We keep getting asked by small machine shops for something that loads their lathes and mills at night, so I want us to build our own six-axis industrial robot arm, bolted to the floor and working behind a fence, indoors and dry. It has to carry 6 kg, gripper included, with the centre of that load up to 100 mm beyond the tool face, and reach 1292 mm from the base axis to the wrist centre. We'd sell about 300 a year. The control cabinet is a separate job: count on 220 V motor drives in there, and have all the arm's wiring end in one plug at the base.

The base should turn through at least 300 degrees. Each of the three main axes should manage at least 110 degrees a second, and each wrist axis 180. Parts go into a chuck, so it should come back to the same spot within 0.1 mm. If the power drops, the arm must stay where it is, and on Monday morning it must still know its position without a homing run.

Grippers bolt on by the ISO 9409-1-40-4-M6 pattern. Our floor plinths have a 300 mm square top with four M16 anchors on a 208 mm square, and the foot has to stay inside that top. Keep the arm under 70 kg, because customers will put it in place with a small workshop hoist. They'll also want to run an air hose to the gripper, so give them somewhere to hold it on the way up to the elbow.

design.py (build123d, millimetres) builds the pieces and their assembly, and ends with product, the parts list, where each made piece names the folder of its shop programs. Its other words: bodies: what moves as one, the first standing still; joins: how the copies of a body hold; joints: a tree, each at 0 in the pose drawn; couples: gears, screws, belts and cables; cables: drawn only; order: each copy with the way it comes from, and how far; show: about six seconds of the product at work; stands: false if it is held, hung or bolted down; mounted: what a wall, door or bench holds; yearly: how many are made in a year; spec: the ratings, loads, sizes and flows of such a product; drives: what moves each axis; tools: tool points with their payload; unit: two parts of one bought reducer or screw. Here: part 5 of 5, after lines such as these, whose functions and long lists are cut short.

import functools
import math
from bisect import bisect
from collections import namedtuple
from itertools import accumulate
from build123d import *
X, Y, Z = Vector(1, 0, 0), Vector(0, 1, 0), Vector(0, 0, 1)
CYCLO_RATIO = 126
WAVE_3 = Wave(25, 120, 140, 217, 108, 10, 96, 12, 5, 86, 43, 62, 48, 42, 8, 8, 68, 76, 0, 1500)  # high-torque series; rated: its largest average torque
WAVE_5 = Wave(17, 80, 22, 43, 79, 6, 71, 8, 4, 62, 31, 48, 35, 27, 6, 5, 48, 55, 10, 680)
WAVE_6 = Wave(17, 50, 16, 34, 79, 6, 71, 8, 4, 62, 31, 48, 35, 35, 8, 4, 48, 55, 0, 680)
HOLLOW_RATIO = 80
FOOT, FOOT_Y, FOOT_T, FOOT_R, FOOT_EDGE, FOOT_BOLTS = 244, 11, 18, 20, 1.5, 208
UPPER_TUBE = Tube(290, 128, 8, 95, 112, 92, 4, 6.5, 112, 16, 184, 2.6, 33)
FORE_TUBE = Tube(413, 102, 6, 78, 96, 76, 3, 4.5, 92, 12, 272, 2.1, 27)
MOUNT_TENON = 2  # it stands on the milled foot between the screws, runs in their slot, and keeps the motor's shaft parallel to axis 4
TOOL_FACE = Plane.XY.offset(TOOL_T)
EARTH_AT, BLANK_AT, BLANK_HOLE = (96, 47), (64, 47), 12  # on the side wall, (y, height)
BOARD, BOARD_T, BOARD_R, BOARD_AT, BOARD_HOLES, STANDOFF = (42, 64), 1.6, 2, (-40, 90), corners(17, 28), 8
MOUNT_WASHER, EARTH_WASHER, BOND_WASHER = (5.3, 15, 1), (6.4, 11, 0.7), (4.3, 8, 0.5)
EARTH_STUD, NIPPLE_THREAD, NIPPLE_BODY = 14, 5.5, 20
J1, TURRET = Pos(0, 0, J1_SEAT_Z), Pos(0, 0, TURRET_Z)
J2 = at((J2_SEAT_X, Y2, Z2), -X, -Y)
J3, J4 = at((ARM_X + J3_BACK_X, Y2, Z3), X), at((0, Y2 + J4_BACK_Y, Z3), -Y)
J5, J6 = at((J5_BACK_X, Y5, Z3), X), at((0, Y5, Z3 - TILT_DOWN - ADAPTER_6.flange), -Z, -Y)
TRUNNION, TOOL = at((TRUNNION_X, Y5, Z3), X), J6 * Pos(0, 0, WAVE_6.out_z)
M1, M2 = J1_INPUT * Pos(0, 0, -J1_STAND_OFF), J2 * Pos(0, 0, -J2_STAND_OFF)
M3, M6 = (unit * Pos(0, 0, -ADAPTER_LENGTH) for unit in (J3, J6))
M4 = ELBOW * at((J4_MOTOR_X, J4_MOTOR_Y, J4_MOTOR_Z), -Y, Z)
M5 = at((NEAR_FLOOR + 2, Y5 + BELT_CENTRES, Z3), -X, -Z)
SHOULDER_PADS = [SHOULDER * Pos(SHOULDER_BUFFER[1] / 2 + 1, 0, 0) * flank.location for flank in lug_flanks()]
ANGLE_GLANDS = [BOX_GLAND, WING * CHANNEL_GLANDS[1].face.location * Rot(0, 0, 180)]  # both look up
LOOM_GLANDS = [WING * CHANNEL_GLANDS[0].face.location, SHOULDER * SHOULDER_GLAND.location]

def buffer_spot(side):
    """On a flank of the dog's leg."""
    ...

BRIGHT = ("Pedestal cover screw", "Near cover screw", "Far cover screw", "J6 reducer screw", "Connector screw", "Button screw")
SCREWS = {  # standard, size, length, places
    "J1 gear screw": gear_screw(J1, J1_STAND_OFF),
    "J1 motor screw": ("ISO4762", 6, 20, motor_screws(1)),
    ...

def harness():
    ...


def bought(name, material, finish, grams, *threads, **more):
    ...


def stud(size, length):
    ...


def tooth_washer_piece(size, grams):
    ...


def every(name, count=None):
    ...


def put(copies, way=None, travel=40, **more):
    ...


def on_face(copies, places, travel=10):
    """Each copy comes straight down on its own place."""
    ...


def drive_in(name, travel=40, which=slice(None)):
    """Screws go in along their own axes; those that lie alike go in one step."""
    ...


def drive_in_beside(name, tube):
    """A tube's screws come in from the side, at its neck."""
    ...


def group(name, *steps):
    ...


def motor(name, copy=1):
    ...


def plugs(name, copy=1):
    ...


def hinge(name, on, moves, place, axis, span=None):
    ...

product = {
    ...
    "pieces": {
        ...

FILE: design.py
        "Earth post": bought("earth binding post, M6 stud, 35 A", "brass", "black plastic", 16, stud(6, EARTH_STUD)),
        "Earth terminal": bought("crimp ring terminal M6, angled, for 2.5 mm2, tinned copper", "copper", "tin", 2),
        "Earth washer": tooth_washer_piece(EARTH_WASHER, 0.4),
        "Earth nut": {"bought": "ISO4032 M6"},
        "Hole plug": bought(f"hole plug {BLANK_HOLE} mm, flat head 15.5, panel 0.8 to 3.2", "PA6", "#ecebe8 plastic", 0.6),
        "Lid clinch nut": {"bought": "CLINCH M3"},
        "Connector clinch nut": {"bought": "CLINCH M4"},
        "Standoff": {"bought": f"STANDOFF M3x{STANDOFF}"},
        # Screws go in with threadlocker, and with sealant where their hole reaches grease
        **{name: {"bought": f"{standard} M{size}x{length}", "finish": "zinc steel" if name in BRIGHT else "blackened steel"} for name, (standard, size, length, _) in SCREWS.items()},
    },
    "bodies": {
        "base": [],
        "J1 rotor": ["Base motor rotor-1", "J1 input gear-1", "Large key-1", "J1 gear screw-1"],
        "turret": ["Turret-1", "Cycloidal carrier-1", "Carrier O-ring-1", "Notched cycloidal case-1", "Case O-ring-2", "Input gear seal-2", *motor("Base motor", 2)[:2], *plugs("Base motor", 2), "Cable strip-1", "Stop sleeve-1", "Stop dog-1",
                   "Gland channel-1", "Loom gland-1", "Angle gland-2", *[c for n in ("Stop buffer", "Grease nipple") for c in every(n, 2)], *[c for n in ("J1 stop", "Turret", "J2 motor", "J2 reducer", "Stop sleeve", "Strip", "Channel") for c in every(n + " screw")]],
        "J2 rotor": ["Base motor rotor-2", "J2 input gear-1", "Large key-2", "J2 gear screw-1"],
        "upper arm": ["Shoulder housing-1", "Cycloidal carrier-2", "Carrier O-ring-2", "Upper tube-1", "Elbow bracket-1", "Stop post-1", "J3 adapter-1", "J3 circular spline-1", "J3 O-ring-1", "J3 seal-1", *motor("Elbow motor")[:2],
                      *plugs("Elbow motor"), "Dowel-1", "Dowel-2", *every("Shoulder buffer", 2), "Post buffer-1", "Loom gland-2", "Cable gland-1", "J2 outlet plug-1",
                      *[c for n in ("Shoulder", "Blanking", "Upper tube foot", "Upper tube head", "J3 motor", "J3 reducer") for c in every(n + " screw")]],
        "J3 rotor": ["Elbow motor rotor-1", "J3 wave generator-1", "Middle key-1", "J3 generator screw-1"],
        "elbow": ["Elbow housing-1", "J3 flexspline-1", "Elbow cap-1", "Pod cover-1", "J4 adapter-1", "J4 circular spline-1", "J4 belt-1", "Stop finger-1", *motor("Roll motor")[:2], *plugs("Roll motor"), "Cable gland-2", "P-clip-1",
                  *every("Adapter washer", 2), *every("Coupling", 2), "Bond washer-2", "Bond terminal-3", "Bond terminal-4", "Bond screw-2",
                  *[c for n in ("Elbow", "Elbow cap", "Pod cover", "Elbow coupling", "J4 motor", "J4 adapter", "J4 reducer", "Stop finger", "Clip") for c in every(n + " screw")]],
        "J4 rotor": ["Roll motor rotor-1", "Roll motor pulley-1", "Middle key-2", "J4 set screw-1"],
        "J4 input": ["J4 wave generator-1", "J4 pulley-1", *every("J4 pulley screw")],
        "forearm": ["Roll ring-1", "Roll stop pin-1", "J4 flexspline-1", "Cable sleeve-1", "Forearm tube-1", "Lead disc-1", "Wrist fork-1", *every("Wrist cover", 2), "Motor plate-1", "Bearing cap-1", "J5 circular spline-1", "J5 O-ring-1", *motor("Wrist motor")[:2],
                    *plugs("Wrist motor"), "Belt-1", "Input bearing outer ring-1", "Trunnion bearing outer ring-1", "Dowel-3", "Dowel-4", "Lead clip-1", "Coupling-3", "Bond washer-3", "Bond terminal-5", "Bond screw-3",
                    *[c for n in ("Roll ring", "Cable sleeve", "Forearm root", "Forearm tip", "J5 reducer", "J5 motor", "Motor plate", "Lead clip", "Fork coupling", "Near cover", "Far cover") for c in every(n + " screw")]],
        "J5 rotor": ["Wrist motor rotor-1", "Pulley-2", "Small key-1", "Pulley set screw-2"],
        "J5 input": ["Input shaft-1", "J5 wave generator-1", "Pulley-1", "Small key-3", "Small key-4", "Pulley set screw-1", "Input bearing inner ring-1", "Tail bearing inner ring-1"],
        "wrist": ["Tilt body-1", "J5 flexspline-1", "Tail bearing outer ring-1", "Trunnion-1", "Trunnion bearing inner ring-1", "Lead insert-1", "Adapter dowel-1", "J6 adapter-1", "J6 circular spline-1", "J6 O-ring-1", "J6 seal-1",
                  *motor("Wrist motor", 2)[:2], *plugs("Wrist motor", 2), *[c for n in ("Tilt body", "Trunnion", "J6 motor", "J6 reducer") for c in every(n + " screw")]],
        "J6 rotor": ["Wrist motor rotor-2", "J6 wave generator-1", "Small key-2", "J6 generator screw-1"],
        "flange": ["Tool flange-1", "J6 flexspline-1", *every("Tool flange screw")],
    },
    "joins": [
        # Seals are drawn at their bore's size: as sold they are 0.2 larger
        *[[a, b, "press"] for a, b in (("Input gear seal-1", "J1 housing-1"), ("Input gear seal-2", "Turret-1"), ("J3 seal-1", "J3 adapter-1"), ("J6 seal-1", "J6 adapter-1"), ("Lead insert-1", "Trunnion-1"),
                                       ("Dowel-1", "Elbow bracket-1"), ("Dowel-2", "Shoulder housing-1"), ("Dowel-3", "Wrist fork-1"), ("Dowel-4", "Roll ring-1"), ("Ring dowel-1", "Pedestal-1"), ("Adapter dowel-1", "Tilt body-1"),
                                       ("Roll stop pin-1", "Roll ring-1"), ("Input bearing inner ring-1", "Input shaft-1"), ("Tail bearing outer ring-1", "Tilt body-1"), ("Trunnion bearing inner ring-1", "Trunnion-1"))],
        *[[nut, "Connector box-1", "press"] for name in ("Lid clinch nut", "Connector clinch nut", "Standoff") for nut in every(name, 4)],
        # The plugs are pushed on and latch
        *[[p, socket, "press"] for unit in (("Base motor", 1), ("Base motor", 2), ("Elbow motor", 1), ("Roll motor", 1), ("Wrist motor", 1), ("Wrist motor", 2)) for p, socket in zip(plugs(*unit), motor(*unit))],
        *[[buffer, seat, "glue"] for name, seat in (("Stop buffer", "Stop dog-1"), ("Shoulder buffer", "Shoulder housing-1")) for buffer in every(name, 2)],
        ["Stop post-1", "Elbow bracket-1", "glue"], ["Post buffer-1", "Stop post-1", "glue"],
        ["Hole plug-1", "Connector box-1", "snap"],
    ],
    "joints": [  # the controller's ranges; hard stops lie beyond them, J1's at 166, J2's at -72 and 122, J3's 159 from straight, J4's at 172
        hinge("J1", "base", "turret", J1, Z, [-165, 165]),
        hinge("J2", "turret", "upper arm", J2, X, [-70, 120]),
        hinge("J3", "upper arm", "elbow", J3, X, [-230, 50]),
        hinge("J4", "elbow", "forearm", J4, -Y, [-170, 170]),
        hinge("J5", "forearm", "wrist", J5, X, [-205, 25]),
        hinge("J6", "wrist", "flange", J6, -Z, [-360, 360]),
        hinge("J1 rotor", "base", "J1 rotor", M1, Z),
        hinge("J2 rotor", "turret", "J2 rotor", M2, X),
        hinge("J3 rotor", "upper arm", "J3 rotor", M3, X),
        hinge("J4 input", "elbow", "J4 input", J4, -Y),
        hinge("J4 rotor", "elbow", "J4 rotor", M4, -Y),
        hinge("J5 input", "forearm", "J5 input", J5, X),
        hinge("J5 rotor", "forearm", "J5 rotor", M5, X),
        hinge("J6 rotor", "wrist", "J6 rotor", M6, -Z),
    ],
    "couples": [
        {"follows": "J1 rotor", "drive": "J1", "ratio": CYCLO_RATIO, "between": ["J1 input gear-1", "Cycloidal carrier-1"], "unit": True},
        {"follows": "J2 rotor", "drive": "J2", "ratio": CYCLO_RATIO, "between": ["J2 input gear-1", "Cycloidal carrier-2"], "unit": True},
        *[{"follows": f"{j} {shaft}", "drive": j, "ratio": -ratio, "between": [f"{j} wave generator-1", f"{j} flexspline-1"], "unit": True}
          for j, shaft, ratio in (("J3", "rotor", WAVE_3.ratio), ("J4", "input", HOLLOW_RATIO), ("J5", "input", WAVE_5.ratio), ("J6", "rotor", WAVE_6.ratio))],
        {"follows": "J4 rotor", "drive": "J4 input", "between": ["Roll motor pulley-1", "J4 pulley-1"], "belt": "J4 belt-1"},
        {"follows": "J5 rotor", "drive": "J5 input", "between": ["Pulley-2", "Pulley-1"], "belt": "Belt-1"},
    ],

    # Rated is the lesser of what motor and reducer bear continuously: J2 2.39 x 126 x 0.8, J3 1.27 x 120 x 0.75. Stretched out with 6 kg 100 mm beyond the flange, J2 carries 221 N m and J3 95.
    # No drive yields to what a swing of J1 puts sideways on the bearings of J3 and J4, which allow 156 and 187 N m of tilt. So the controller holds J1 to 350 degrees/s2 (195 N m when stretched out), in stops too:
    "drives": [{"joint": joint, "by": motor(*unit)[::2], "rated": rated, "peak": peak, "speed": speed, "brake": True} for joint, unit, rated, peak, speed in (
        ("J1", ("Base motor", 1), 240, 612, 140), ("J2", ("Base motor", 2), 240, 612, 130), ("J3", ("Elbow motor",), 114, 204, 170),
        ("J4", ("Roll motor",), 34, 74, 220), ("J5", ("Wrist motor", 1), 18, 43, 220), ("J6", ("Wrist motor", 2), 12, 34, 360))],
    "tools": [{"on": "Tool flange-1", "at": list((TOOL * TOOL_FACE.location).position), "payload_kg": 6}],
    # Rails, all from the control cabinet through the 72-pole connector (10 A a pole; each phase of J1 and J2 takes two poles, and 66 are in use):
    #   220 V three-phase from six servo drives, each in its motor's power cable, and cut off by its drive on overload: J1 and J2 4.8 A (14 A peak) and J3 2.8 A (8.4) in 4 x 0.75 mm2 and a brake pair, 7 across;
    #     J4 1.6 A (4.8), J5 and J6 1.1 A (3.3) in 4 x 0.5 mm2 and a pair, 6 across; J6's last 0.4 m in 6 x 0.25 mm2;
    #   24 V, 2.2 A in all, from the cabinet's supply through one relay for each spring brake, in the same six power cables;
    #   5 V, 0.1 A each, and RS-485 between each drive and its encoder, in the six screened encoder cables;
    #   3.6 V, 0.2 mA, from the battery board by six leads to the connector, where they join the encoder cables;
    #   earth in 2.5 mm2 from the connector to the post on the box and to a screw in the pedestal, and from there to screws in elbow and fork (4.8 m, 0.04 ohm), each on a toothed washer; each motor has its earth core too.
    # The cabinet has the mains breaker and the drives' fuses.
    # The stop buttons, on cabinet and pendant, open a two-channel safety relay: the drives slow down within their limits, and after 0.5 s it takes their torque off and drops the brakes (stop category 1).
    "cables": harness(),
    # J4's motor is plugged in place, under the pod's cover. J6's goes in with its plugs on, and its leads are drawn after it; the wrist's leads part at couplings under the tail's cap and in the fork.
    # Each lead is drawn through its glands or the sleeve with its contacts crimped, and these then snap into the connector's insert or the coupling's housing. The harness has no steps here
    # In service the J1 motor comes out through the foot, with the robot lifted; belts, couplings and the J4 and J5 motors lie under covers.
    # For the cell the cabinet is switched off and the box's lid drawn straight back; no lead is fast to it. The board's 0.22 F keeps the encoders counting for 15 minutes.
    "order": [
        put("Pedestal-1"), put("Floor plate-1", -Z), drive_in("Floor plate screw"), put("Ring dowel-1", Z),
        group("J1 motor", put(motor("Base motor", 1)), put("Large key-1", -X), put("J1 input gear-1", Z), drive_in("J1 gear screw")),
        group("J1 drive", put("J1 housing-1"), put("Input gear seal-1", -Z), put("@J1 motor", -Z, 70), drive_in("J1 motor screw", 150), drive_in("J1 outlet plug")),
        put("@J1 drive", Z, 200),
        group("J1 reducer", put(["Cycloidal case-1", "Cycloidal carrier-1"]), put("Case O-ring-1", -Z), put("Carrier O-ring-1", Z)),
        put("@J1 reducer", Z, 60), drive_in("J1 reducer screw"),
        group("stop dog", put("Stop dog-1"), *on_face(every("Stop buffer", 2), map(buffer_spot, (1, -1)))),
        group("turret", put("Turret-1"), put("@stop dog", -Z), drive_in("J1 stop screw"), put("Input gear seal-2", X)),
        put("@turret", Z), drive_in("Turret screw", 250), put(every("Grease nipple", 2), Z),
        group("J2 reducer", put(["Notched cycloidal case-1", "Cycloidal carrier-2"]), put("Case O-ring-2", X), put("Carrier O-ring-2", -X)),
        put("@J2 reducer", -X, 60), put("Stop sleeve-1", -X), drive_in("Stop sleeve screw"), drive_in("J2 reducer screw"),
        group("J2 motor", put(motor("Base motor", 2)), put("Large key-2", -Y), put("J2 input gear-1", -X), drive_in("J2 gear screw")),
        put("@J2 motor", X, 100), drive_in("J2 motor screw", 150),
        group("shoulder", put("Shoulder housing-1"), *on_face(every("Shoulder buffer", 2), SHOULDER_PADS), put("Dowel-2", Z), put("Loom gland-2", Y), drive_in("Blanking screw"), drive_in("J2 outlet plug")),
        put("@shoulder", -X), drive_in("Shoulder screw"),
        put("Upper tube-1", Z), *drive_in_beside("Upper tube foot screw", UPPER_TUBE),
        group("bracket", put("Elbow bracket-1"), put("Dowel-1", -Z), put("Cable gland-1", Y), put("Stop post-1", X), put("Post buffer-1", X)),
        put("@bracket", Z), *drive_in_beside("Upper tube head screw", UPPER_TUBE),
        group("J3 adapter", put("J3 adapter-1"), put("J3 seal-1", -X)),
        group("J3 drive", put(motor("Elbow motor")), put("@J3 adapter", X), drive_in("J3 motor screw", 130), put("Middle key-1", Y, 10), put("J3 wave generator-1", X), drive_in("J3 generator screw")),
        group("J3 reducer", put(["J3 circular spline-1", "J3 flexspline-1"]), put("J3 O-ring-1", -X)),
        put("@J3 reducer", -X, 120), put("@J3 drive", -X, 100), drive_in("J3 reducer screw"),
        put("Elbow housing-1", X), drive_in("Elbow screw", 170), put("Cable gland-2", Y),
        group("J4 reducer", put(["J4 circular spline-1", "J4 flexspline-1", "J4 wave generator-1"]), put("J4 pulley-1", Y), drive_in("J4 pulley screw")),
        put("@J4 reducer", -Y, 70), drive_in("J4 reducer screw"), put("Stop finger-1", -Y), drive_in("Stop finger screw"),
        {"put": ["J4 belt-1"], "path": [[0, 12, 0], [130, 0, 0]]},  # hung on the reducer's pulley before any lead passes through it
        group("roll ring", put("Roll ring-1"), put("Roll stop pin-1", Y), put("Dowel-4", -Y)),
        put("@roll ring", -Y), drive_in("Roll ring screw"), put("Cable sleeve-1", -Y, 90), drive_in("Cable sleeve screw"),
        put("Forearm tube-1", -Y), *drive_in_beside("Forearm root screw", FORE_TUBE),
        group("J5 reducer", put(["J5 circular spline-1", "J5 flexspline-1"]), put("J5 O-ring-1", -X)),
        group("J5 input", put("Input shaft-1"), put("Small key-3", Y), put("J5 wave generator-1", -X), put(["Input bearing outer ring-1", "Input bearing inner ring-1"], -X)),
        group("J5 pulley", put("Pulley-1"), drive_in("Pulley set screw", which=slice(0, 1))),  # only started here, and tightened on the shaft
        group("tilt body", put("Tilt body-1"), put(["Tail bearing outer ring-1", "Tail bearing inner ring-1"], -X), put("Adapter dowel-1", -Z)),
        group("trunnion", put("Trunnion-1"), put(["Trunnion bearing outer ring-1", "Trunnion bearing inner ring-1"], -X)),
        group("J5 motor", put(motor("Wrist motor", 1)), put("Motor plate-1", -X), drive_in("J5 motor screw", 120), put("Small key-1", -Z), put("Pulley-2", -X), drive_in("Pulley set screw", which=slice(1, 2)), put(plugs("Wrist motor", 1), Y)),
        group("J6 adapter", put("J6 adapter-1"), put("J6 seal-1", Z)),
        group("J6 drive", put(motor("Wrist motor", 2)), put("@J6 adapter", -Z), drive_in("J6 motor screw", 120), put("Small key-2", -Y, 10), put("J6 wave generator-1", -Z), drive_in("J6 generator screw"), put(plugs("Wrist motor", 2), X)),
        group("J6 reducer", put(["J6 circular spline-1", "J6 flexspline-1"]), put("J6 O-ring-1", Z)),
        group("wrist", put("Wrist fork-1"), put("Dowel-3", Y), put("@tilt body", -Y, 110), put("@J5 reducer", -X, 80), drive_in("Tilt body screw"),
              put("@trunnion", X, 50), drive_in("Trunnion screw"),
              put("@J5 input", -X, 70), put("Bearing cap-1", -X), drive_in("J5 reducer screw"), put("Small key-4", Y, 10), put("@J5 pulley", -X),
              put("@J5 motor", -X, 150), put("Belt-1", in_place="wound"), drive_in("Motor plate screw"),  # the endless belt is laid over the pulleys with the plate slid in
              put("@J6 drive", -Z, 140), put("@J6 reducer", -Z), drive_in("J6 reducer screw"), put("Tool flange-1", -Z), drive_in("Tool flange screw"), put("Lead disc-1", Y)),
        put("@wrist", -Y), *drive_in_beside("Forearm tip screw", FORE_TUBE),
        put("Lead insert-1", X), put("Coupling-3", X), drive_in("Fork coupling screw"), put("Bond washer-3", X), put("Bond terminal-5", X), drive_in("Bond screw", which=slice(2, 3)),
        put("Lead clip-1", X), drive_in("Lead clip screw"), put("Wrist cover-1", -X), drive_in("Near cover screw"), put("Wrist cover-2", X), drive_in("Far cover screw"),
        put("P-clip-1", X, 120), drive_in("Clip screw", 110), put(every("Coupling", 2), -X, 80), drive_in("Elbow coupling screw", 60),
        put("Bond washer-2", -X), put("Bond terminal-3", -X), put("Bond terminal-4", -X), drive_in("Bond screw", which=slice(1, 2)), put("Elbow cap-1", -X), drive_in("Elbow cap screw"),
        group("J4 drive", put(motor("Roll motor")), put("Middle key-2", Z, 10), put("Roll motor pulley-1", -Y), drive_in("J4 set screw"), put("J4 adapter-1", -Y), drive_in("J4 motor screw", 110)),
        {"put": ["@J4 drive"], "path": [[0, 0, -MOUNT_TENON - 0.5], [0, 12, 0], [110, 0, 0]]},  # its pulley slides forward into the slack belt, in sight through the pod's opening; then its tenon is lifted into the slot
        put(every("Adapter washer", 2), Z), drive_in("J4 adapter screw"), put(plugs("Roll motor"), X), put("Pod cover-1", X), drive_in("Pod cover screw"),
        put(plugs("Elbow motor"), -Z, 8), put(plugs("Base motor", 2), -Z, 8), put(plugs("Base motor", 1), Y),
        group("channel", put("Gland channel-1"), *on_face(["Loom gland-1", "Angle gland-2"], [LOOM_GLANDS[0], ANGLE_GLANDS[1]], 20)),
        put("Cable strip-1", Z), drive_in("Strip screw"), put("@channel", Z, 80), drive_in("Channel screw", 60),
        group("box", put("Connector box-1"), put(every("Standoff", 4), -Z), put(every("Lid clinch nut", 4)[:2], -X, 10), put(every("Lid clinch nut", 4)[2:], X, 10), put(every("Connector clinch nut", 4), -Y, 10),
              put("Battery board-1", Z, 80), drive_in("Board screw"), put("Connector-1", Y), drive_in("Connector screw"), put("Earth post-1", -X), put("Earth washer-1", X, 20),
              put("Earth terminal-1", X, 20), put("Earth nut-1", X, 20), put("Hole plug-1", -X)),
        put("@box", Y, 150),
        *[{"put": copies, "path": [[0, 0, 90], [0, 150, 0]]} for copies in (every("Box screw"), ["Bond washer-1"], ["Bond terminal-1"], ["Bond terminal-2"], ["Bond screw-1"])],
        put("Angle gland-1", X), {"put": ["Gland locknut-1"], "path": [[-12, 0, 0], [0, 0, 70], [0, 150, 0]]},
        put("Box lid-1", Y, 150), put("Grommet-1", Z, 10), drive_in("Lid screw", which=slice(0, 2)), drive_in("Lid screw", which=slice(2, 4)),
        put("Pedestal cover-1", -Y), drive_in("Pedestal cover screw"), put("Zero button-1", -Y), drive_in("Button screw"),
    ],
    "show": [
        {"move": {"J1": -60, "J2": 40, "J3": -10, "J5": -30, "J6": 90}, "seconds": 1.2},
        {"move": {"J2": 58, "J3": -8, "J5": -50}, "seconds": 0.6},
        {"move": {"J2": 5, "J3": -15, "J5": 10}, "seconds": 0.8},
        {"move": {"J1": 90, "J2": 25, "J3": -45, "J4": 90, "J5": -130, "J6": -180}, "seconds": 1.8},
        {"move": {"J2": 45, "J3": -70, "J4": 0, "J5": -65, "J6": 0}, "seconds": 0.8},
        {"move": {"J1": 0, "J2": 0, "J3": 0, "J5": 0}, "seconds": 1.2},
    ],
    "stands": False,
    "mounted": ["Pedestal-1"],
    "spec": {"grams": 54000, "volts": 220, "mates": [["Tool flange-1", "PCD 40"], ["Pedestal-1", f"holes {FOOT_BOLTS}"]]},
}
